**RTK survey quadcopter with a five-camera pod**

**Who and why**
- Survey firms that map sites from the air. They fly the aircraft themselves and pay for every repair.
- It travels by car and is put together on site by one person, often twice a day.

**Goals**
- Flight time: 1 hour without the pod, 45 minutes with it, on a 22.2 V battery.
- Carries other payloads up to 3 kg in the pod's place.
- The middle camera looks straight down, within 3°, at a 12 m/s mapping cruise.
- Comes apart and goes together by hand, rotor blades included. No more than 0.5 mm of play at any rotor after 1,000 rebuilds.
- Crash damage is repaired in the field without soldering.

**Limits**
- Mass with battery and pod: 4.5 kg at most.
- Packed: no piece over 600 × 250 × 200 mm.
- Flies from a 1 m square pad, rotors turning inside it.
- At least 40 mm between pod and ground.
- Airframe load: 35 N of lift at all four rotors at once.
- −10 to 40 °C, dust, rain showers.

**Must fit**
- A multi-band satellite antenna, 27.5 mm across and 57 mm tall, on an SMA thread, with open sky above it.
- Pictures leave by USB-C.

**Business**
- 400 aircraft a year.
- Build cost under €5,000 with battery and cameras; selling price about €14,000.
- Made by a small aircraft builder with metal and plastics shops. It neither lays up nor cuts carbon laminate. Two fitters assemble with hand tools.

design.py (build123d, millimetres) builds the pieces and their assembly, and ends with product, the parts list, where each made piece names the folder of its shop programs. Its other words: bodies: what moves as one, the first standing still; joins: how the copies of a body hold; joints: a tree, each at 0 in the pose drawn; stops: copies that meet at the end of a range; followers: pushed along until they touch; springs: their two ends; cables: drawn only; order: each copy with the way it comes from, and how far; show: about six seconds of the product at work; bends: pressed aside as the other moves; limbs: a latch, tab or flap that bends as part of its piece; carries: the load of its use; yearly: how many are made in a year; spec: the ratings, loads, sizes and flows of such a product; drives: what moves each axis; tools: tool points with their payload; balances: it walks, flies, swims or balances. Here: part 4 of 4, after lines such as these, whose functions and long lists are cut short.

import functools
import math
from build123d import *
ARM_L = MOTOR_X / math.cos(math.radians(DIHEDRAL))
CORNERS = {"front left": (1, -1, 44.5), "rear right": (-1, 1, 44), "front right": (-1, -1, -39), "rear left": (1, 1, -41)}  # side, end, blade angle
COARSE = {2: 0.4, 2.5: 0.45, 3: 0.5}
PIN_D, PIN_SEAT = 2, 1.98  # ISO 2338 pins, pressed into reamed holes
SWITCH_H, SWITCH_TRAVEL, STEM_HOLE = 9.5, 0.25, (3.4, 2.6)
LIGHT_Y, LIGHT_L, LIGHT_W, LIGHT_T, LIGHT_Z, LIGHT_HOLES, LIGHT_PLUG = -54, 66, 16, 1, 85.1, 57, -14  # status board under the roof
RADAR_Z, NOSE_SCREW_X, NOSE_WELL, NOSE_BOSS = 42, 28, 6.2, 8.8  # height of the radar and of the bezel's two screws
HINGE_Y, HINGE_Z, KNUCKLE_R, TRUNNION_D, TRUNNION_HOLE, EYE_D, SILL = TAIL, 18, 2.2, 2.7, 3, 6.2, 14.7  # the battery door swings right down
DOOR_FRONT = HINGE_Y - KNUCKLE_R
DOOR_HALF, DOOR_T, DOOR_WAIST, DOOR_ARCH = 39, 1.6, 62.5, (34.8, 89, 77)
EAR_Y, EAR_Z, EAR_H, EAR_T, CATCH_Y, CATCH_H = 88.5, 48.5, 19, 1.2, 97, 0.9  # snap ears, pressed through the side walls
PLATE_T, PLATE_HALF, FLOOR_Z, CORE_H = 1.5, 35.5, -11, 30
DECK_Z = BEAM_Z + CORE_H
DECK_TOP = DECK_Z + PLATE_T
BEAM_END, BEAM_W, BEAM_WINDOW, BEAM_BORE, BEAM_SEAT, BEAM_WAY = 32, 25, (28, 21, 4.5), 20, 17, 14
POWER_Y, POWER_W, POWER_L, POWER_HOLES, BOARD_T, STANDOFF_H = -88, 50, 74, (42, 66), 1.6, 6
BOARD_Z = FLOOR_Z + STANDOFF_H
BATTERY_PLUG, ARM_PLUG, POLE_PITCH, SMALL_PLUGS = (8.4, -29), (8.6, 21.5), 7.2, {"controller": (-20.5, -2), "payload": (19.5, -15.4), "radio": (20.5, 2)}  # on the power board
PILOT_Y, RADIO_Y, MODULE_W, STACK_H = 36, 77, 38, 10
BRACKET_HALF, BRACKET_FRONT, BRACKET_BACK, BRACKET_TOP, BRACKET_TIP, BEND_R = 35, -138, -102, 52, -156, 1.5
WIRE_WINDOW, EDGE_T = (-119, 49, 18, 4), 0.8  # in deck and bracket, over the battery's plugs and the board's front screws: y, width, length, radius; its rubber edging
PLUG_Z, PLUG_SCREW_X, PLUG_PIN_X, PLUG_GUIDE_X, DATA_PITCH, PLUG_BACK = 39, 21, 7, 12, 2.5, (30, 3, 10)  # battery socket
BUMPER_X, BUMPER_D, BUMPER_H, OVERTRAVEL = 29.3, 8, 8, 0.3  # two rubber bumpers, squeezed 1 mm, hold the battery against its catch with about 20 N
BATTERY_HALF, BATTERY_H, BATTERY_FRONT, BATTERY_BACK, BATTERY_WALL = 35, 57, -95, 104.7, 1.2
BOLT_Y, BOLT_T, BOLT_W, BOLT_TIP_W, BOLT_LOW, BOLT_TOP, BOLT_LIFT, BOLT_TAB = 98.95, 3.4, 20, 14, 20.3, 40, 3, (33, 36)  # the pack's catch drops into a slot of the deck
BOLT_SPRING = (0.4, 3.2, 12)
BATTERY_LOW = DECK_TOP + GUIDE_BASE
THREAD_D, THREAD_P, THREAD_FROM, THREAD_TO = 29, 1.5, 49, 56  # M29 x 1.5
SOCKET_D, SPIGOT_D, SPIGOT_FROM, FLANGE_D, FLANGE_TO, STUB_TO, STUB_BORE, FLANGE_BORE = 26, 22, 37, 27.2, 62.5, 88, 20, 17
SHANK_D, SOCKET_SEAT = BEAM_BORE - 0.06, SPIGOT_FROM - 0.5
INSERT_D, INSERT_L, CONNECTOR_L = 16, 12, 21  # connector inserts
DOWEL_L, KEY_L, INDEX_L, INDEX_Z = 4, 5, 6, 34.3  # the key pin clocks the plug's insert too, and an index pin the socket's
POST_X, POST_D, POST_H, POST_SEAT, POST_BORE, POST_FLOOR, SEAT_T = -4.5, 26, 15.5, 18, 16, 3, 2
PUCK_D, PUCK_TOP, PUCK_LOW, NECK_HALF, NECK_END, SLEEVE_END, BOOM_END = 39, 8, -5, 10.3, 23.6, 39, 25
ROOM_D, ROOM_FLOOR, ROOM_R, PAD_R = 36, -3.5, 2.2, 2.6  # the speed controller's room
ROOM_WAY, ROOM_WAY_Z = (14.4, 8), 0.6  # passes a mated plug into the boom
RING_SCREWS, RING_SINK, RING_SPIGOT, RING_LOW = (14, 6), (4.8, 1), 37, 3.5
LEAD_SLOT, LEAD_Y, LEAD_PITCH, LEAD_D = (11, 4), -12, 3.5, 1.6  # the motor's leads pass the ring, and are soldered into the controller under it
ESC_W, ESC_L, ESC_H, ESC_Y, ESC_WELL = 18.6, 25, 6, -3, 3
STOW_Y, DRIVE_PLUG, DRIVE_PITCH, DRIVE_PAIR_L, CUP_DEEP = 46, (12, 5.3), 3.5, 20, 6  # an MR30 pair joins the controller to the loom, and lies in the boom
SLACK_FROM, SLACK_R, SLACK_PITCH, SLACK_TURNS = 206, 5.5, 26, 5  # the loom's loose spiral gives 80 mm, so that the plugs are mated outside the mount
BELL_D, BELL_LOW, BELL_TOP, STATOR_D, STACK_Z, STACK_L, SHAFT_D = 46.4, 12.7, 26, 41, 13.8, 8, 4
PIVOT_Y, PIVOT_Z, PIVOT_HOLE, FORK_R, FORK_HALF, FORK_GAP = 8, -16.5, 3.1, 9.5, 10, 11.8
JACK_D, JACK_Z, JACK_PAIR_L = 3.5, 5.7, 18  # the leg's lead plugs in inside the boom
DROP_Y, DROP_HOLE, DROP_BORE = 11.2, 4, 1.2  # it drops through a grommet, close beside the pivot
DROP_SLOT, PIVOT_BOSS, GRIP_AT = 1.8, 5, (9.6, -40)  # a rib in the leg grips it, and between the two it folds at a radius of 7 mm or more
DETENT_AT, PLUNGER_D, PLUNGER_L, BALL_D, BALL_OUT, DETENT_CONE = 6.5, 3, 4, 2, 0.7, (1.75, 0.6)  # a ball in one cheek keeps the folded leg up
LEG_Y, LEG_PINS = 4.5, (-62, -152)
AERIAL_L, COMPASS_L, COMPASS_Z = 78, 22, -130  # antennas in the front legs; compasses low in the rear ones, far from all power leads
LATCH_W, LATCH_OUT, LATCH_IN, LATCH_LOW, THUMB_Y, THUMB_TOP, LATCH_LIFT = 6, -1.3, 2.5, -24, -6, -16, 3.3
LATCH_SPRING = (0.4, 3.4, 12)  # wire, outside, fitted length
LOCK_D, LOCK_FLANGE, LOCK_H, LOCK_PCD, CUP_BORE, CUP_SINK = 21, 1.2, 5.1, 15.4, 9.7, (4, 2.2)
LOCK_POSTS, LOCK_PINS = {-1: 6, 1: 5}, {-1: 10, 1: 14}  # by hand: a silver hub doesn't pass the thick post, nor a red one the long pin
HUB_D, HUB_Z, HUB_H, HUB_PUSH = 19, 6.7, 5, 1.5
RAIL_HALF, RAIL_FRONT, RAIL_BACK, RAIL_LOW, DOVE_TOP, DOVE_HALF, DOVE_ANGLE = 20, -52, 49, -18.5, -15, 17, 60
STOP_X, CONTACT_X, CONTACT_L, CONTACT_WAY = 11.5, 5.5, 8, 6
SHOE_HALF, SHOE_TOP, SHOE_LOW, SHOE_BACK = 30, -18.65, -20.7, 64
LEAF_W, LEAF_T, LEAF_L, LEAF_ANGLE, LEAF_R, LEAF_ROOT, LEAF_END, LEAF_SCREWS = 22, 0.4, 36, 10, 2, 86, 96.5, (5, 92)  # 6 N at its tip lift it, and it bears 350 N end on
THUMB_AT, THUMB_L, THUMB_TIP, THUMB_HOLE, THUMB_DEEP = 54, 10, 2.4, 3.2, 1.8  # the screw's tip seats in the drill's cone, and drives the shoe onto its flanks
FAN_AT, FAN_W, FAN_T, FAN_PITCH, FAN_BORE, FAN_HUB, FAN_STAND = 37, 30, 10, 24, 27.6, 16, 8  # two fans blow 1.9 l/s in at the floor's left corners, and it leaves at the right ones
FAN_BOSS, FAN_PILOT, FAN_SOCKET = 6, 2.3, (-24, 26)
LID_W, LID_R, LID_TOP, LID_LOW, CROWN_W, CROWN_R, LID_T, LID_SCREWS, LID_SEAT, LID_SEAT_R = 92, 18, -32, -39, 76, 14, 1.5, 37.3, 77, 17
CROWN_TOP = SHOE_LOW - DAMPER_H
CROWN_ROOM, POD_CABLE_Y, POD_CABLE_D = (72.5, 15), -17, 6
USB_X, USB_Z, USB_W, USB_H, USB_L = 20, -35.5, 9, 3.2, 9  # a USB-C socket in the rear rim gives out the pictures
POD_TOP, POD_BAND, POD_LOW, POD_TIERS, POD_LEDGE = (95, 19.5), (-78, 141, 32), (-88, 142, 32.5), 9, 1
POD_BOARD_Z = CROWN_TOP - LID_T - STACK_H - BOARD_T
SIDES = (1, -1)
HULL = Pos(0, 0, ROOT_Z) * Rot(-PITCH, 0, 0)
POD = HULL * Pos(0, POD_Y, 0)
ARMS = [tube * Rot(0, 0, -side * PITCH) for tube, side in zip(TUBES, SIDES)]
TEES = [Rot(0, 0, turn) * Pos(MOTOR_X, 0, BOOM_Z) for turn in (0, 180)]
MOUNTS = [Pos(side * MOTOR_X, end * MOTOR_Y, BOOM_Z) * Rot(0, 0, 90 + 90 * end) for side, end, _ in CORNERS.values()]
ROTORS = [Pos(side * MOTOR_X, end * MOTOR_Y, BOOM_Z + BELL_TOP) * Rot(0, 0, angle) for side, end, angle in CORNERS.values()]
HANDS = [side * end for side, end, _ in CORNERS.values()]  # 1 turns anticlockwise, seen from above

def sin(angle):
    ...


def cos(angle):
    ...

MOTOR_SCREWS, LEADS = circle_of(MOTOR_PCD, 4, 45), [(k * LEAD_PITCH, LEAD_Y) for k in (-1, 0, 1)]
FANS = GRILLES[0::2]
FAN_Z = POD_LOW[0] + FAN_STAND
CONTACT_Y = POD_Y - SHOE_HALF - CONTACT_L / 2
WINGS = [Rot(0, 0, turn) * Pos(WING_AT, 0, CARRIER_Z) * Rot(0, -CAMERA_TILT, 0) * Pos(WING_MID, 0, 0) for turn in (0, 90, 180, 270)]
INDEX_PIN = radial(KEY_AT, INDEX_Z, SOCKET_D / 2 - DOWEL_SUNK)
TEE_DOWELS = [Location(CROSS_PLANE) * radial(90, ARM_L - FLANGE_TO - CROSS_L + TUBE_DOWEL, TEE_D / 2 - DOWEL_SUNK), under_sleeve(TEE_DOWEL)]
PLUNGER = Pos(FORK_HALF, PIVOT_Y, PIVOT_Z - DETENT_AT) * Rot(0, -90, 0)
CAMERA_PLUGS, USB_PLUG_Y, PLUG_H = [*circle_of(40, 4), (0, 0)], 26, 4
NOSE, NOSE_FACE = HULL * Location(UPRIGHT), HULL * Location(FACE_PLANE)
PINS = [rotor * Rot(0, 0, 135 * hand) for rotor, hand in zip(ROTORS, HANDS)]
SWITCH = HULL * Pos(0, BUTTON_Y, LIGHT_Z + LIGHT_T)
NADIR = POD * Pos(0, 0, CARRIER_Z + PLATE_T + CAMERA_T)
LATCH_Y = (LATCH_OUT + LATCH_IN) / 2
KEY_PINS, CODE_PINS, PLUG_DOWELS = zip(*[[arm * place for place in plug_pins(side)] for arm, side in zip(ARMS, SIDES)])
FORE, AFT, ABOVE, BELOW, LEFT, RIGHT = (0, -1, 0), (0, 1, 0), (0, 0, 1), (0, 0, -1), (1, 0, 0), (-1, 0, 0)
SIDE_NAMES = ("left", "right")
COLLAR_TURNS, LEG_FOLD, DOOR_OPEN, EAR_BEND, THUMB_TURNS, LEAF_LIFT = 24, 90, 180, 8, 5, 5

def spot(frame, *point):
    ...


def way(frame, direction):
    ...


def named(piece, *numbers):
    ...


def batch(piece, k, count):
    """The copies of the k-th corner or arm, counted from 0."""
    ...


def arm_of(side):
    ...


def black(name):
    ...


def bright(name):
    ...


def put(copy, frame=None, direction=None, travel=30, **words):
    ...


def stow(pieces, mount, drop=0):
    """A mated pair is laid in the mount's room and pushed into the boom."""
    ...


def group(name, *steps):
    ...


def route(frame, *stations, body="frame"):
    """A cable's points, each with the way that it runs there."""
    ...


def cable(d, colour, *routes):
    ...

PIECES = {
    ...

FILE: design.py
    **{name: {"bought": f"ISO2338 {PIN_D}x{length}"} for name, length in (("Lock pin", LOCK_PINS[-1]), ("Long lock pin", LOCK_PINS[1]), ("Index pin", INDEX_L), ("Key pin", KEY_L), ("Rail pin", KEY_L), ("Coding pin", DOWEL_L), ("Dowel", DOWEL_L))},
    "Propeller screw": bright("ISO4762 M3x10"),
    "Pivot screw": bright("ISO7380 M3x20"),
    "Socket set screw": black("ISO4026 M3x8"),
    **{name: black("ISO10642 M3x10") for name in ("Rail screw", "Guide screw")},
    **{name: black("ISO7380 M3x6") for name in ("Board screw", "Deck screw", "Nose screw", "Motor screw", "Carrier screw", "Belly screw", "Hanger screw")},
    "Catch screw": black("ISO7380 M3x5"),
    **{name: black("ISO7380 M3x10") for name in ("Bracket screw", "Heel screw, thread lock", "Controller screw")},
    "Stop screw": black("ISO4762 M3x10"),
    "Ring screw": black("ISO4762 M2.5x12"),
    "Contact screw": black("ISO4762 M2x12"),
    "Shoe screw": black("ISO4762 M2x8"),
    "Lock screw": black("ISO4762 M2x6"),
    "Camera screw": black("ISO4762 M2x5"),
    "Light screw": {"bought": "TAPPING 2.2x6.5"},
    "Shell screw": {"bought": "TAPPING 2.2x6.5"},
    "Cover screw": black("TAPPING 2.2x8"),
    "Lid screw": {"bought": "TAPPING 2.2x13"},
    "Fan screw": {"bought": "TAPPING 2.9x16"},
}

BATTERY_PARTS = ["Battery case-1", "Battery cells-1", "Battery board-1"]
POD_STANDOFFS, POD_SPACERS, FLOOR_SCREWS, PANES = batch("Stack standoff", 1, 4), named("Spacer", 7, 8, 9, 10), named("Cover screw", 3, 4, 5, 6), batch("Pane", 0, 5)
PLATE_NUTS, DECK_NUTS, BEZEL_LIMITERS, BUMPERS = named("Clinch nut", *range(7, 15)), named("Clinch nut", 15, 16), named("Limiter", 7, 8), batch("Battery bumper", 0, 2)
FILTERS, FAN_NAMES = batch("Dust filter", 0, 4), ("rear fan", "front fan")
SOCKETS, ARM_PLUGS = ["Antenna arm socket-1", "Arm socket-1"], ["Antenna arm plug-1", "Arm plug-1"]
BODIES = {
    "frame": ["Centre beam-1"],
    "door": ["Battery door-1"],
    "battery": BATTERY_PARTS,
    "battery catch": ["Battery catch-1"],
    "button": ["Switch stem-1", "Button-1"],
    "pod": ["Payload shoe-1", "Pod contacts-1", "Payload plate-1", "Pod grommet-1", "Camera controller-1", "Camera carrier-1", "Pod shell-1", "Pod floor-1", *POD_STANDOFFS, *POD_SPACERS, *FLOOR_SCREWS,
            "Heat block-1", "Thermal pad-1", "Data socket-1", *PANES, *FILTERS, *batch("Fan frame", 0, 2), *batch("Fan screw", 0, 8), *batch("Hanger", 0, 4), *batch("Hanger washer", 0, 4), *batch("Hanger screw", 0, 8),
            *batch("Shoe screw", 0, 2), *batch("Damper", 0, 4), *batch("Camera", 0, 5), *batch("Camera screw", 0, 10), *batch("Carrier screw", 0, 8), *batch("Lid screw", 0, 4)],
    "thumb screw": ["Thumb screw-1"],
    **{name: [f"Fan rotor-{n}"] for n, name in enumerate(FAN_NAMES, 1)},
}
JOINS = [
    *[[copy, "Lower plate-1", "press"] for copy in batch("Clinch standoff", 0, 12) + batch("Clinch stud", 0, 6) + PLATE_NUTS],
    *[[copy, cover, "press"] for cover, limiters in (("Left body-1", batch("Limiter", 0, 3)), ("Right body-1", batch("Limiter", 1, 3)), ("Nose bezel-1", BEZEL_LIMITERS)) for copy in limiters],
    *[[bumper, "Nose bracket-1", "glue"] for bumper in BUMPERS], *[[copy, "Pod floor-1", "glue"] for copy in PANES + FILTERS], ["Radio pad-1", "Lower plate-1", "glue"],
    ["Thermal pad-1", "Payload plate-1", "glue"], ["Data socket-1", "Payload plate-1", "glue"], ["Button boot-1", "Top shell-1", "glue"], ["Rail pin-1", "Payload rail-1", "press"],
    *[[nut, "Nose bracket-1", "press"] for nut in batch("Clinch nut", 0, 6)], *[[nut, "Deck-1", "press"] for nut in DECK_NUTS],
    ["Nose panel-1", "Nose bezel-1", "glue"],  # a peel-off tape, which frees the bezel's two screws
    ["Light window-1", "Top shell-1", "glue"], ["Switch body-1", "Light board-1", "solder"], ["Button-1", "Switch stem-1", "press"],
    ["Antenna seat-1", "Tee-1", "glue"], ["Tee cap-1", "Tee-2", "glue"], ["Belly sleeve-1", "Payload rail-1", "glue"],
]
EARS = {f"{name} ear": EAR_BEND for name in SIDE_NAMES}
JOINTS = [
    {"name": "button", "type": "slide", "on": "frame", "moves": "button", "at": spot(SWITCH, 0, 0, SWITCH_H), "axis": way(HULL, BELOW), "range": [0, SWITCH_TRAVEL]},
    {"name": "door", "type": "hinge", "on": "frame", "moves": "door", "at": spot(HULL, 0, HINGE_Y, HINGE_Z), "axis": RIGHT, "range": [0, DOOR_OPEN], "after": EARS, "holds_by": ["Battery door-1", "Left body-1"]},
    {"name": "battery", "type": "slide", "on": "frame", "moves": "battery", "at": spot(HULL, 0, 0, BATTERY_LOW), "axis": way(HULL, AFT), "range": [-OVERTRAVEL, 220], "comes_out": True,
     "after": {**EARS, "door": DOOR_OPEN, "battery catch": BOLT_LIFT}, "holds_by": ["Battery catch-1", "Deck-1"]},
    {"name": "battery catch", "type": "slide", "on": "battery", "moves": "battery catch", "at": spot(HULL, 0, BOLT_Y, BOLT_TAB[0]), "axis": way(HULL, ABOVE), "range": [0, BOLT_LIFT]},
    {"name": "pod", "type": "slide", "on": "frame", "moves": "pod", "at": spot(POD, 0, 0, DOVE_TOP), "axis": way(HULL, AFT), "range": [0, 95], "comes_out": True, "after": {"thumb screw": 360 * THUMB_TURNS, "pod catch": LEAF_LIFT},
     "holds_by": ["Pod catch-1", "Payload shoe-1"]},  # the catch keeps it on, and the thumb screw takes up the play
    *[{"name": name, "type": "hinge", "on": "pod", "moves": name, "at": spot(POD, x, y, FAN_Z), "axis": way(POD, ABOVE)} for name, (x, y) in zip(FAN_NAMES, FANS)],
    {"name": "thumb screw", "type": "screw", "on": "pod", "moves": "thumb screw", "at": spot(POD, 0, THUMB_AT, SHOE_LOW), "axis": way(HULL, BELOW), "pitch": COARSE[3], "range": [0, 360 * 16], "comes_out": True},
]
STOPS_MET = [{"joint": "battery", "at": -OVERTRAVEL, "between": ["Battery case-1", "Battery socket-1"]}, {"joint": "pod", "at": 0, "between": ["Payload shoe-1", "Stop screw-1"]},
             *[{"joint": "battery catch", "at": at, "between": ["Battery catch-1", "Battery case-1"]} for at in (0, BOLT_LIFT)]]
LIMBS = [{"name": f"{name} ear", "of": "Battery door-1", "box": [[side * DOOR_HALF - 2.5, EAR_Y - 1, EAR_Z - EAR_H / 2 - 1], [side * DOOR_HALF + 2.5, DOOR_FRONT - 0.6, EAR_Z + EAR_H / 2 + 1]],
          "at": spot(HULL, side * (DOOR_HALF - EAR_T / 2), DOOR_FRONT, EAR_Z), "axis": way(HULL, (0, 0, -side)), "range": [0, EAR_BEND]} for name, side in zip(SIDE_NAMES, SIDES)]
LIMBS += [{"name": "pod catch", "of": "Pod catch-1", "box": [[-LEAF_W, RAIL_BACK, RAIL_LOW], [LEAF_W, LEAF_ROOT - 0.5, FLOOR_Z]], "at": spot(HULL, 0, LEAF_ROOT, FLOOR_Z - LEAF_T / 2), "axis": RIGHT, "range": [0, LEAF_LIFT]}]
SPRINGS = [{"copy": "Catch spring-1", "from": ["battery catch", spot(HULL, 0, BOLT_Y, BOLT_TOP)], "to": ["battery", spot(HULL, 0, BOLT_Y, BOLT_TOP + BOLT_SPRING[2])]}]
DRIVES, FOLLOWERS, CORNER_STEPS, PROPELLER_STEPS = [], [], {1: [], -1: []}, []

for k, (name, post) in enumerate(zip(SIDE_NAMES, (["Antenna seat-1", "Antenna jack-1", "Jack nut-1", "Satellite antenna-1"], ["Tee cap-1"]))):
    n, along = k + 1, {"at": spot(ARMS[k], 0, 0, THREAD_FROM), "axis": way(ARMS[k], ABOVE), "comes_out": True}
    BODIES[f"{name} arm"] = [ARM_PLUGS[k], *[f"{piece}-{n}" for piece in ("Key pin", "Coding pin", "Arm connector", "Cross tube", "Tee", "Boom")], *named("Dowel", n, n + 2, n + 4), *post]
    BODIES[f"{name} collar"] = [f"Arm collar-{n}"]
    JOINTS += [{"name": f"{name} arm", "type": "slide", "on": "frame", "moves": f"{name} arm", **along, "range": [0, 32], "after": {f"{name} collar": 360 * COLLAR_TURNS}, "holds_by": [f"Arm collar-{n}", ARM_PLUGS[k]]},
               {"name": f"{name} collar", "type": "screw", "on": "frame", "moves": f"{name} collar", **along, "pitch": THREAD_P, "range": [0, 360 * COLLAR_TURNS]}]  # free after 5 turns, it slides on the tube and leaves with the arm
    STOPS_MET += [{"joint": f"{name} arm", "at": 0, "between": [ARM_PLUGS[k], SOCKETS[k]]}]

for k, (corner, (side, end, _)) in enumerate(CORNERS.items()):
    n, mount, rotor, hand = k + 1, MOUNTS[k], ROTORS[k], HANDS[k]
    colour, sense = ("Red", "Clockwise") if hand < 0 else ("Silver", "Anticlockwise")
    hub, blade, plate = f"{colour} hub-{k % 2 + 1}", f"{sense} propeller-{k % 2 + 1}", f"{colour} hub plate-{k % 2 + 1}"
    post, cross_pin = (f"{piece}-{k % 2 + 1}" for piece in (("Lock post", "Lock pin") if hand < 0 else ("Slim lock post", "Long lock pin")))
    foot, strip = (f"{piece}-{k // 2 + 1}" for piece in (("Red foot", "Leg antenna") if end < 0 else ("Black foot", "Leg compass")))
    dowel, plunger = f"Dowel-{n + 6}", [f"Plunger body-{n}", f"Plunger ball-{n}"]
    limb, brakes, seal = arm_of(side), batch("Friction ring", k, 2), f"Lead sleeve-{n}"
    leg_pair, drive_pair = [f"Leg jack-{n}", f"Leg plug-{n}"], [f"Drive socket-{n}", f"Drive plug-{n}"]
    turning = [f"Motor {part}-{n}" for part in ("bell", "magnets", "shaft")]
    standing = [*[f"Motor {part}-{n}" for part in ("base", "stator", "windings")], *batch("Motor bearing", k, 2)]
    BODIES[limb] += [*standing, *leg_pair, *drive_pair, seal, dowel, *[f"{piece}-{n}" for piece in ("Motor mount", "Mount sleeve", "Leg grommet", "Plunger body", "Speed controller", "Motor ring", "Pivot screw")], *batch("Ring screw", k, 4), *batch("Motor screw", k, 4)]
    BODIES[f"{corner} rotor"] = [*turning, post, cross_pin, f"Spring cup-{n}", *batch("Lock screw", k, 4)]
    BODIES[f"{corner} propeller"] = [hub, blade, plate, *batch("Propeller screw", k, 2)]
    BODIES[f"{corner} leg"] = [f"Leg pin half-{n}", f"Leg hole half-{n}", foot, strip, *brakes]
    BODIES[f"{corner} latch"] = [f"Leg latch-{n}"]
    BODIES[f"{corner} detent"] = plunger[1:]
    JOINS += [[f"Motor mount-{n}", f"Boom-{1 if side > 0 else 2}", "glue"], [f"Speed controller-{n}", f"Motor ring-{n}", "glue"], [cross_pin, post, "press"], [f"Mount sleeve-{n}", f"Motor mount-{n}", "glue"],
              [dowel, f"Motor mount-{n}", "press"], [plunger[0], f"Motor mount-{n}", "press"], [seal, f"Motor ring-{n}", "press"],
              [f"Leg pin half-{n}", f"Leg hole half-{n}", "glue"], [foot, f"Leg pin half-{n}", "glue"], [strip, f"Leg pin half-{n}", "glue"]]
    JOINTS += [
        {"name": f"{corner} rotor", "type": "hinge", "on": limb, "moves": f"{corner} rotor", "at": spot(rotor, 0, 0, 0), "axis": [0, 0, hand]},
        {"name": f"{corner} lock", "type": "turn-slide", "on": f"{corner} rotor", "moves": f"{corner} propeller", "at": spot(rotor, 0, 0, HUB_Z), "axis": ABOVE,
         "range": {"slide": [-HUB_PUSH, 0], "turn": sorted([0, 90 * hand])}, "after": {f"{corner} lock.slide": -HUB_PUSH}},  # at the turn's end the propeller also lifts off
        {"name": f"{corner} leg", "type": "hinge", "on": limb, "moves": f"{corner} leg", "at": spot(mount, 0, PIVOT_Y, PIVOT_Z), "axis": way(mount, LEFT), "range": [0, LEG_FOLD], "lifted": True,
         "after": {f"{corner} latch": LATCH_LIFT}, "holds_by": [f"Leg latch-{n}", f"Motor mount-{n}"]},  # folded, the plunger's ball and the friction rings hold it
        {"name": f"{corner} detent", "type": "slide", "on": limb, "moves": f"{corner} detent", "at": spot(mount * PLUNGER, 0, 0, PLUNGER_L), "axis": way(mount, LEFT), "range": [0, BALL_OUT]},
        {"name": f"{corner} latch", "type": "slide", "on": f"{corner} leg", "moves": f"{corner} latch", "at": spot(mount, 0, LATCH_Y, THUMB_TOP), "axis": BELOW, "range": [0, LATCH_LIFT]},
    ]
    STOPS_MET += [{"joint": f"{corner} leg", "at": 0, "between": [f"Leg pin half-{n}", f"Motor mount-{n}"]},
                  {"joint": f"{corner} latch", "at": 0, "between": [f"Leg latch-{n}", f"Motor mount-{n}"]}, {"joint": f"{corner} latch", "at": LATCH_LIFT, "between": [f"Leg latch-{n}", f"Leg pin half-{n}"]}]
    SPRINGS += [{"copy": f"Lock spring-{n}", "from": [f"{corner} rotor", spot(rotor, 0, 0, LOCK_FLANGE)], "to": [f"{corner} propeller", spot(rotor, 0, 0, HUB_Z)]},
                {"copy": f"Latch spring-{n}", "from": [f"{corner} leg", spot(mount, 0, LATCH_Y, LATCH_LOW - LATCH_SPRING[2])], "to": [f"{corner} latch", spot(mount, 0, LATCH_Y, LATCH_LOW)]}]
    FOLLOWERS += [{"joint": f"{corner} detent", "between": [plunger[1], f"Leg pin half-{n}"], "toward": -1}]
    DRIVES += [{"joint": f"{corner} rotor", "by": [f"Motor stator-{n}", f"Motor magnets-{n}"], "rated": 0.36, "peak": 0.6, "speed": 46500, "brake": False}]
    CORNER_STEPS[side] += [
        group(f"{corner} mount", put(f"Motor mount-{n}"), put(f"Mount sleeve-{n}", mount, AFT)), put(f"@{corner} mount", mount, FORE), put(dowel, mount, BELOW),
        group(f"{corner} leg", put(f"Leg pin half-{n}"), put(f"Leg latch-{n}", mount, RIGHT), put(f"Latch spring-{n}", mount, RIGHT), put(strip, mount, RIGHT),
              put(f"Leg hole half-{n}", mount, RIGHT), put(foot, mount, BELOW), put(brakes[0], mount, LEFT), put(brakes[1], mount, RIGHT)),
        put(f"@{corner} leg", mount, BELOW), put(f"Pivot screw-{n}", mount, RIGHT), put(plunger, mount, LEFT, 12), put(f"Leg grommet-{n}", mount, ABOVE),  # the leg's plug has passed the bare hole
        group(f"{corner} motor", put(standing + turning), put(f"Motor ring-{n}", mount, BELOW), put(seal, mount, BELOW), put(batch("Motor screw", k, 4), mount, BELOW),
              put(f"Speed controller-{n}", mount, BELOW),  # over the motor's leads, which are cut and soldered on the bench
              put(post, mount, ABOVE), put(f"Lock spring-{n}", mount, ABOVE), put(f"Spring cup-{n}", mount, ABOVE), put(batch("Lock screw", k, 4), mount, ABOVE), put(cross_pin, PINS[k], LEFT)),
        stow(leg_pair, mount, JACK_Z - ROOM_WAY_Z), stow(drive_pair, mount), put(f"@{corner} motor", mount, ABOVE), put(batch("Ring screw", k, 4), mount, BELOW)]
    PROPELLER_STEPS += [put(hub, path=[[0, 0, -HUB_PUSH], [0, 0, 20]], turn={"at": spot(rotor, 0, 0, 0), "axis": ABOVE, "angle": 90 * hand}),  # it leaves by the push, then the turn, then the lift
                        put(blade, rotor, ABOVE), put(plate, rotor, ABOVE), put(batch("Propeller screw", k, 2), rotor, ABOVE)]  # clamped while the spindle centres it; hub and blade are then balanced, and stay, together

SOCKET_STEPS, ARM_STEPS = [], []

for k, (name, side) in enumerate(zip(SIDE_NAMES, SIDES)):
    n, arm, tee = k + 1, ARMS[k], TEES[k]
    socket, plug, dowels = SOCKETS[k], ARM_PLUGS[k], named("Dowel", n, n + 2, n + 4)
    JOINS += [[f"{piece}-{n}", other, "glue"] for piece, other in (("Arm receptacle", socket), ("Beam sleeve", socket), ("Arm connector", plug), ("Cross tube", plug), ("Cross tube", f"Tee-{n}"), ("Boom", f"Tee-{n}"))]
    JOINS += [[socket, "Centre beam-1", "glue"], [f"Index pin-{n}", socket, "press"], *[[copy, plug, "press"] for copy in (f"Key pin-{n}", f"Coding pin-{n}", dowels[0])], *[[copy, f"Tee-{n}", "press"] for copy in dowels[1:]]]
    SOCKET_STEPS += [put(socket, arm, ABOVE), put(f"Beam sleeve-{n}", arm, ABOVE, 50), put(f"Index pin-{n}", arm * INDEX_PIN, BELOW, 10), put(f"Arm receptacle-{n}", arm, ABOVE, 45)]
    post = [group("antenna seat", put("Antenna seat-1"), put("Antenna jack-1", tee, BELOW), put("Jack nut-1", tee, ABOVE)), put("@antenna seat", tee, ABOVE), put("Satellite antenna-1", tee, ABOVE)] if side > 0 else [put("Tee cap-1", tee, ABOVE)]
    ARM_STEPS += [put(f"Collar seal-{n}", in_place="opened"),  # stretched over the thread
                  group(f"{name} arm", put(plug), put(f"Key pin-{n}", KEY_PINS[k], BELOW, 10), put(f"Coding pin-{n}", CODE_PINS[k], BELOW, 10), put(f"Cross tube-{n}", arm, ABOVE, 40), put(dowels[0], PLUG_DOWELS[k], BELOW, 10),
                        put(f"Arm collar-{n}", arm, ABOVE, 180), put(f"Tee-{n}", arm, ABOVE), put(dowels[1], tee * TEE_DOWELS[0], BELOW, 10), put(f"Boom-{n}", tee, AFT, 250), put(dowels[2], tee, BELOW, 10),
                        *post, *CORNER_STEPS[side], put(f"Arm connector-{n}", arm, BELOW)),  # the loom is drawn in from the open mounts once the glue has cured, and its contacts are clicked in last
                  put(f"@{name} arm", arm, ABOVE, 40)]

ORDER = [  # machine screws go in with medium thread locker; those that pass a plastic piece have a dry nylon patch instead, as the liquid crazes it
    put("Centre beam-1"), *SOCKET_STEPS, put(batch("Socket set screw", 0, 2), HULL, ABOVE),
    group("lower plate", put("Lower plate-1"), put(batch("Clinch standoff", 0, 12) + batch("Clinch stud", 0, 6), HULL, BELOW), put(PLATE_NUTS, HULL, ABOVE)), put("@lower plate", HULL, BELOW),
    group("rail", put("Payload rail-1"), put("Rail pin-1", HULL, BELOW)), put("@rail", HULL, BELOW), put(batch("Rail screw", 0, 4), HULL, BELOW), put(batch("Stop screw", 0, 2), HULL, BELOW), put(batch("Stop nut", 0, 2), HULL, ABOVE),
    put("Payload contacts-1", HULL, BELOW), put(batch("Contact screw", 0, 2), HULL, BELOW), put("Belly sleeve-1", HULL, ABOVE), put("Pod catch-1", HULL, BELOW), put(batch("Catch screw", 0, 2), HULL, BELOW),
    put("Power board-1", HULL, ABOVE), put(batch("Board screw", 0, 4), HULL, ABOVE),
    group("flight controller", put("Flight controller-1"), put(batch("Grommet", 0, 4), HULL, ABOVE)), put("@flight controller", HULL, ABOVE), put(batch("Controller screw", 0, 4), HULL, ABOVE),
    put("Radio pad-1", HULL, ABOVE), put(["Radio-1", "Radio spreader-1"], HULL, ABOVE), put(batch("Stack standoff", 0, 4), HULL, ABOVE), put("RTK receiver-1", HULL, ABOVE), put(batch("Board screw", 1, 4), HULL, ABOVE),
    put(batch("Spacer", 0, 6), HULL, ABOVE), group("deck", put("Deck-1"), put(DECK_NUTS, HULL, BELOW)),
    put("@deck", HULL, ABOVE), put(batch("Deck screw", 0, 4), HULL, ABOVE), put(batch("Battery guide", 0, 2), HULL, ABOVE), put(batch("Guide screw", 0, 4), HULL, ABOVE),
    group("bracket", put("Nose bracket-1"), put(batch("Clinch nut", 0, 4), NOSE, BELOW, 8), put(named("Clinch nut", 5, 6), HULL, FORE, 8), put("Battery socket-1", HULL, AFT), put(batch("Nose screw", 0, 2), HULL, AFT), put(BUMPERS, HULL, AFT)),
    put("@bracket", HULL, ABOVE), put(batch("Bracket screw", 0, 2) + batch("Heel screw, thread lock", 0, 2), HULL, ABOVE), put("Window edging-1", HULL, ABOVE), put("Radar-1", NOSE, ABOVE), put(batch("Nose screw", 1, 2), NOSE, ABOVE),
    put([*BATTERY_PARTS, "Battery catch-1", "Catch spring-1"], HULL, AFT, 220), put("Battery door-1", HULL, AFT),
    *[group(f"{name} body", put(f"{name.title()} body-1"), put(batch("Limiter", k, 3), HULL, BELOW)) for k, name in enumerate(SIDE_NAMES)],
    put("@left body", HULL, LEFT, 65), put("@right body", HULL, RIGHT, 65), put(batch("Belly screw", 0, 6), HULL, BELOW),
    group("light board", put("Light board-1"), put(["Switch body-1", "Switch stem-1"], HULL, ABOVE), put("Button-1", HULL, ABOVE), put("Button boot-1", HULL, ABOVE)),
    group("top shell", put("Top shell-1"), put("Light window-1", HULL, ABOVE), put("@light board", HULL, BELOW, 90), put(batch("Light screw", 0, 2), HULL, BELOW)),
    put("@top shell", HULL, ABOVE, 110), put(batch("Shell screw", 0, 2), HULL, BELOW, 10), put(batch("Cover screw", 0, 2), HULL, BELOW, 12),
    group("bezel", put("Nose bezel-1"), put(BEZEL_LIMITERS, NOSE, BELOW)), put("@bezel", NOSE_FACE, ABOVE, 45), put(batch("Nose screw", 2, 2), NOSE, ABOVE), put("Nose panel-1", NOSE_FACE, ABOVE),
    *ARM_STEPS,
    group("cameras", put("Camera carrier-1"), put("Camera-5", POD, ABOVE, 45), put(named("Camera screw", 9, 10), POD, BELOW, 10),
          *[step for k, wing in enumerate(WINGS) for step in (put(f"Camera-{k + 1}", POD * wing, BELOW), put(batch("Camera screw", k, 2), POD * wing, ABOVE, 6))]),
    group("shoe", put("Payload shoe-1"), put("Pod contacts-1", POD, BELOW), put(batch("Shoe screw", 0, 2), POD, BELOW), put(batch("Hanger", 0, 4), POD, BELOW), put(batch("Hanger screw", 0, 4), POD, ABOVE)),
    group("pod floor", put("Pod floor-1"), put(PANES, POD, BELOW), put(FILTERS, POD, BELOW), *[put([f"Fan frame-{n}", f"Fan rotor-{n}"], POD, ABOVE) for n in (1, 2)], put(batch("Fan screw", 0, 8), POD, ABOVE)),
    group("pod", put("Payload plate-1"), put("Pod grommet-1", POD, ABOVE), put("Data socket-1", POD, AFT), put(batch("Damper", 0, 4), POD, ABOVE), put(POD_STANDOFFS, POD, BELOW), put(batch("Carrier screw", 1, 4), POD, ABOVE),
          put("@shoe", POD, ABOVE), put(batch("Hanger washer", 0, 4), POD, BELOW), put(batch("Hanger screw", 1, 4), POD, BELOW),
          put("Thermal pad-1", POD, BELOW), put(["Camera controller-1", "Heat block-1"], POD, BELOW), put(POD_SPACERS, POD, BELOW),
          put("Pod shell-1", POD, BELOW, 60), put(batch("Lid screw", 0, 4), POD, ABOVE), put("@cameras", POD, BELOW, 50), put(batch("Carrier screw", 0, 4), POD, BELOW), put("@pod floor", POD, BELOW), put(FLOOR_SCREWS, POD, BELOW)),
    put("@pod", POD, AFT, 190), put("Thumb screw-1", POD, BELOW, 8.2),
    *PROPELLER_STEPS,
]

# Rails and what they feed
#   22.2 V, 104 A peak: battery (switch, fuse, protection) -> socket -> two 12 AWG pairs, each on an XT60 plug -> power board -> an XT60 plug and a 14 AWG pair to each arm's receptacle
#       -> a 16 AWG pair and an MR30 plug to each 40 A speed controller -> three soldered phase leads to its motor, 26 A peak. No brakes, no encoders: the controllers read the back-EMF.
#   Three converters on the power board, each behind its own fuse:
#   5 V, 3 A -> flight controller (with the battery's volts) -> RTK receiver, radar, compasses, light board (behind a resettable fuse).
#   12 V, 3 A -> radio.
#   12 V, 3 A -> payload contacts -> camera controller -> five cameras and two fans. It runs only while the pod bridges two of the contacts, so the bare pins are dead.
#   Signals: flight controller -> throttle lines to the four speed controllers, serial lines to radio, receiver, radar and battery (current, charge, temperature),
#       a bus to the two rear legs' compasses, trigger and exposure mark to the pod. Camera controller -> USB-C socket.
#   Coax: receiver -> satellite antenna; radio -> the two front legs' antennas.
#   Stop: the roof button disarms all four speed controllers through the flight controller; the battery's switch cuts the 22.2 V rail.
#   Leads pass bores and sleeves with bare crimp contacts, which are then clicked into their inserts and keyed housings. Motor, ring and controller are one unit; it and the leg unplug in the boom's end.
#   Grey cables have several cores, their return among them, and the looms in the tubes are sleeved
BOARD_TOP, SOCKET_FACE = BOARD_Z + BOARD_T, MODULE_W / 2 - 0.25
PILOT_FRONT, PILOT_SOCKET_Z, RECEIVER_SOCKET_Z = PILOT_Y - SOCKET_FACE, BOARD_TOP + 4, BOARD_TOP + STACK_H + BOARD_T + 2
LOOM_Z = 13  # the thin cables pass the beam at this height
PLUGS = {name: (x, POWER_Y + y) for name, (x, y) in SMALL_PLUGS.items()}
CONNECTOR_BACK, RECEPTACLE_BACK = SPIGOT_FROM + CONNECTOR_L, SOCKET_SEAT - INSERT_L


def from_controller(x):
    """Up from the flight controller's front socket and forward through the beam."""
    return route(HULL, ((x, PILOT_FRONT + 2.2, PILOT_SOCKET_Z + 2), ABOVE), ((x, 10, LOOM_Z), FORE), ((x, -20, LOOM_Z), FORE))


def down_to(plug):
    x, y = PLUGS[plug]
    return route(HULL, ((x, y + 12, LOOM_Z), FORE), ((x, y, 2), BELOW), ((x, y, BOARD_TOP), BELOW))


def round_plugs(side, dx=0):
    """Past the battery's plugs and up through the deck."""
    return route(HULL, ((side * 20 + dx, WIRE_WINDOW[0] + 8, LOOM_Z - 2), FORE), ((side * 20 + dx, WIRE_WINDOW[0] - 3, DECK_Z), ABOVE))


def into_receptacle(k, aft, high):
    return route(ARMS[k], *[((-high, SIDES[k] * aft, z), ABOVE) for z in (BEAM_WINDOW[0] / 2, RECEPTACLE_BACK)])


def along_arm(k, aside, high, start, into):
    """From the arm's connector through the cross tube and the tee, then in a loose spiral along the boom to its plug."""
    side, end, _ = list(CORNERS.values())[k]
    arm, turn, body = SIDES.index(side), side * end, arm_of(side)
    spiral = [((SLACK_R * cos(start + angle), SLACK_FROM - SLACK_PITCH * angle / 360, SLACK_R * sin(start + angle)), (-sin(start + angle), -SLACK_PITCH / (2 * math.pi * SLACK_R), cos(start + angle)))
              for angle in range(90, 360 * SLACK_TURNS - 60, 60)]
    return (route(ARMS[arm], *[((-high, turn * aside, z), ABOVE) for z in (CONNECTOR_BACK, ARM_L - 13)], body=body) + route(TEES[arm], ((1 - aside, turn * 13, high), (0, turn, 0)), body=body)
            + route(MOUNTS[k], *spiral, (into, FORE), body=body))


def to_fan(end, aside):
    """Round under a camera, so that the floor can lie beside the pod while it is plugged in."""
    x, y = FAN_SOCKET
    return route(POD, ((FAN_AT - FAN_W / 2, end * FAN_AT + aside, FAN_Z + FAN_T - 1), RIGHT), ((16, end * 33 + aside, FAN_Z + 1), (-0.25, -0.7 * end, -1)),
                 *[((dx, end * 22 + aside, POD_LOW[0] + 1.2), RIGHT) for dx in (7, -12)], *[((x, end * y + aside, z), ABOVE) for z in (FAN_Z + 5, POD_BOARD_Z - PLUG_H)], body="pod")


CABLES = [
    *[cable(3.6, colour, route(HULL, ((pole * PLUG_PIN_X + 2 * side, BRACKET_BACK - PLUG_BACK[1], PLUG_Z + 2.5 * pole), FORE),
                               *[((side * BATTERY_PLUG[0] + pole * POLE_PITCH / 2, POWER_Y + BATTERY_PLUG[1], z), BELOW) for z in (DECK_TOP, BOARD_TOP)])) for side in SIDES for pole, colour in ((1, "red"), (-1, "black"))],
    cable(2.4, "grey", from_controller(-7), down_to("controller")),
    cable(2, "red", route(HULL, ((SOCKET_FACE, RADIO_Y + 4, BOARD_TOP + 2), LEFT), ((26, RADIO_Y - 4, 0), FORE), ((22, PILOT_Y + 8, 10), (-0.3, -1, 0.2)), ((8, 10, LOOM_Z), FORE), ((8, -20, LOOM_Z), FORE)), down_to("radio")),
    cable(2, "red", route(HULL, ((0.9, CONTACT_Y, DOVE_TOP), ABOVE), ((0.9, CONTACT_Y, 2), ABOVE), ((5, CONTACT_Y - 14, LOOM_Z + 2), (0.4, -1, 0))), down_to("payload")),
    cable(1.6, "grey", route(HULL, ((0, PILOT_FRONT, PILOT_SOCKET_Z - 1), FORE), ((-1, CONTACT_Y + 7, -1), FORE), ((-1, CONTACT_Y, -8), BELOW), ((-1, CONTACT_Y, DOVE_TOP), BELOW))),
    cable(2, "grey", from_controller(-3), round_plugs(-1, -1), route(NOSE, ((0, RADAR_Z, -4), ABOVE), ((0, RADAR_Z, 0), ABOVE))),
    cable(1.6, "grey", from_controller(-0.3), round_plugs(-1, 1), route(HULL, ((0.5 - PLUG_BACK[0] / 2, BRACKET_BACK - PLUG_BACK[1], PLUG_Z + 3), AFT))),
    *[cable(1.4, colour, from_controller(3 + dx), round_plugs(1, dx), route(HULL, ((10 + dx, WIRE_WINDOW[0], 64), (0, 0.2, 1)), *[((4.5 + dx, y, LIGHT_Z - 1.5), AFT) for y in (BATTERY_FRONT - 4, -86)],
                                                                            ((1 + dx, LIGHT_Y + LIGHT_PLUG - 2.5, LIGHT_Z - 1.2), AFT))) for dx, colour in ((-0.75, "red"), (0.75, "grey"))],
    cable(1.8, "grey", route(HULL, ((0, PILOT_Y + SOCKET_FACE - 3.5, PILOT_SOCKET_Z + 2), ABOVE), ((0, RADIO_Y - SOCKET_FACE, RECEIVER_SOCKET_Z), AFT))),
    cable(2, "grey", route(HULL, ((-SOCKET_FACE, PILOT_Y, PILOT_SOCKET_Z), RIGHT), ((-27, PILOT_Y + 9, 0), AFT), ((-27, RADIO_Y - 5, -1), AFT), ((-SOCKET_FACE, RADIO_Y + 4, BOARD_TOP + 2), LEFT))),
    cable(1.1, "black", route(HULL, ((6, RADIO_Y - SOCKET_FACE, RECEIVER_SOCKET_Z), FORE), ((6, PILOT_Y - 8, RECEIVER_SOCKET_Z), FORE), ((7, 9, 6.5), (0, -1, -0.3))), into_receptacle(0, 1.5, 4.5)),
    cable(1.1, "black", route(ARMS[0], *[((-4.5, 0, z), ABOVE) for z in (CONNECTOR_BACK, ARM_L - 24)], body="left arm"),
          route(TEES[0], ((-12, 0, 6), (1, 0, 0.6)), ((POST_X - 2.5, 0, 10.8), (1, 0, 0.8)), body="left arm")),
    *[cable(1.6, colour, route(POD, ((x, CONTACT_L - SHOE_HALF, SHOE_LOW - 1.7), AFT), *[((x, POD_CABLE_Y, z), BELOW) for z in (CROWN_TOP, POD_BOARD_Z + BOARD_T + PLUG_H)], body="pod")) for x, colour in ((0.85, "red"), (-0.85, "grey"))],
    cable(2, "black", route(POD, ((USB_X, LID_W / 2 - USB_L, USB_Z), FORE), ((4.5, USB_PLUG_Y, POD_BOARD_Z + BOARD_T + PLUG_H / 2), RIGHT), body="pod")),
    cable(2, "grey", route(POD, ((0, 0, POD_BOARD_Z - PLUG_H), BELOW), body="pod"), route(NADIR, ((0, 0, 0), BELOW), body="pod")),
    *[cable(2, "grey", route(POD, ((x, y, POD_BOARD_Z - PLUG_H), BELOW), body="pod"), route(POD * wing, ((0, 0, 4), BELOW), ((0, 0, 0), BELOW), body="pod")) for (x, y), wing in zip(CAMERA_PLUGS, WINGS)],
    *[cable(1, colour, to_fan(end, aside)) for end in SIDES for aside, colour in ((0.6, "red"), (-0.6, "black"))],
]
for k, side in enumerate(SIDES):
    for pole, colour in ((1, "red"), (-1, "black")):
        x = side * ARM_PLUG[0] - pole * POLE_PITCH / 2
        CABLES += [cable(3, colour, route(HULL, ((x, POWER_Y + POWER_L / 2 - 1, BOARD_TOP + 4), AFT), ((x, -40, BOARD_TOP + 4), AFT), ((side * 3.5, -BEAM_W / 2, 1 + 1.7 * pole), AFT)), into_receptacle(k, -2, 1.7 * pole))]
    CABLES += [cable(2.4, "grey", route(HULL, ((side * 4, PILOT_FRONT, PILOT_SOCKET_Z), FORE), ((side * 4, BEAM_W / 2, PILOT_SOCKET_Z), FORE)), into_receptacle(k, 2.5, 0)),
               cable(1.1, "black", route(HULL, ((side * SOCKET_FACE, RADIO_Y - 7, BOARD_TOP + 2), (side, 0, 0)), ((side * 23.5, RADIO_Y - 13, 0), FORE), ((side * 19, PILOT_Y, 9), (-0.4 * side, -1, 0)),
                                         ((side * 8, 11, 5), (0, -1, -0.2))), into_receptacle(k, 4.2, 2.6))]
for k, (corner, (side, end, _)) in enumerate(CORNERS.items()):
    mount, limb = MOUNTS[k], arm_of(side)
    lead, strip_top = ((1.1, "black"), (sum(LEG_PINS) + AERIAL_L) / 2) if end < 0 else ((1.2, "grey"), COMPASS_Z + COMPASS_L / 2)
    for d, colour, in_tube, start, pole, x in ((2.2, "red", (1.4, 1.3), 0, 1, DRIVE_PITCH), (2.2, "black", (1.4, -1.3), 180, -1, -DRIVE_PITCH), (1.4, "white", (4, 0), 270, 0, -1.6)):
        CABLES += [cable(d, colour, along_arm(k, *in_tube, start, (pole * DRIVE_PITCH, STOW_Y + DRIVE_PAIR_L - CUP_DEEP, ROOM_WAY_Z))),
                   cable(d, colour, route(mount, ((pole * DRIVE_PITCH, STOW_Y + CUP_DEEP, ROOM_WAY_Z), FORE), *[((x, y, ROOM_WAY_Z), FORE) for y in (BOOM_END, ESC_Y + ESC_L / 2)], body=limb))]
    CABLES += [cable(LEAD_D, "black", route(mount, *[((x, y, z), ABOVE) for z in (RING_LOW - ESC_H + ESC_WELL, STACK_Z - 1.4)], body=limb)) for x, y in LEADS]
    CABLES += [cable(*lead, along_arm(k, 3.8, -2.2, 90, (0, STOW_Y + JACK_PAIR_L - CUP_DEEP, JACK_Z))),
               cable(*lead, route(mount, *[((0, y, JACK_Z), FORE) for y in (STOW_Y + CUP_DEEP, STOW_Y)], *[((0, y, 2.5), FORE) for y in (BOOM_END, DROP_Y + 5.5)], *[((0, DROP_Y, z), BELOW) for z in (ROOM_FLOOR + 0.5, PUCK_LOW - 0.8)], body=limb),
                     route(mount, ((0, DROP_Y, PIVOT_Z - 3), BELOW), ((0, *GRIP_AT), BELOW), ((0, 7.7, LEG_PINS[0]), BELOW), ((2.2, LEG_Y + 1.5, strip_top - 3), BELOW), body=f"{corner} leg"))]

product = {
    "name": "RTK survey quadcopter with five-camera pod",
    "yearly": 400,
    "pieces": PIECES,
    "bodies": BODIES,
    "joins": JOINS,
    "joints": JOINTS,
    "stops": STOPS_MET,
    "followers": FOLLOWERS,
    "limbs": LIMBS,
    "bends": [*[[bumper, "Battery case-1"] for bumper in BUMPERS], ["Pod catch-1", "Payload shoe-1"]],
    "springs": SPRINGS,
    "drives": DRIVES,
    "tools": [{"on": "Payload rail-1", "at": spot(POD, 0, 0, RAIL_LOW), "payload_kg": 3}],
    "balances": True,
    "cables": CABLES,
    "order": ORDER,
    "show": [{"move": {"button": SWITCH_TRAVEL}, "seconds": 0.4}, {"move": {"button": 0}, "light": True, "seconds": 0.4},
             {"move": {f"{corner} rotor": 360 for corner in CORNERS}, "seconds": 1.5},
             {"move": {f"{corner} rotor": 1800 for corner in CORNERS}, "seconds": 2, "steady": True},
             {"move": {f"{corner} rotor": 3600 + 360 * end for corner, (_, end, _) in CORNERS.items()}, "seconds": 2, "steady": True}],
    "carries": [{"on": ["Payload shoe-1"], "newtons": 30}],
    "spec": {"size": [None, None, 240], "volts": 22.2, "run_hours": 1,
             "grams": 3850,
             "loads": [{"on": f"Motor ring-{n}", "newtons": 35, "way": ABOVE} for n in (1, 2, 3, 4)]},
}
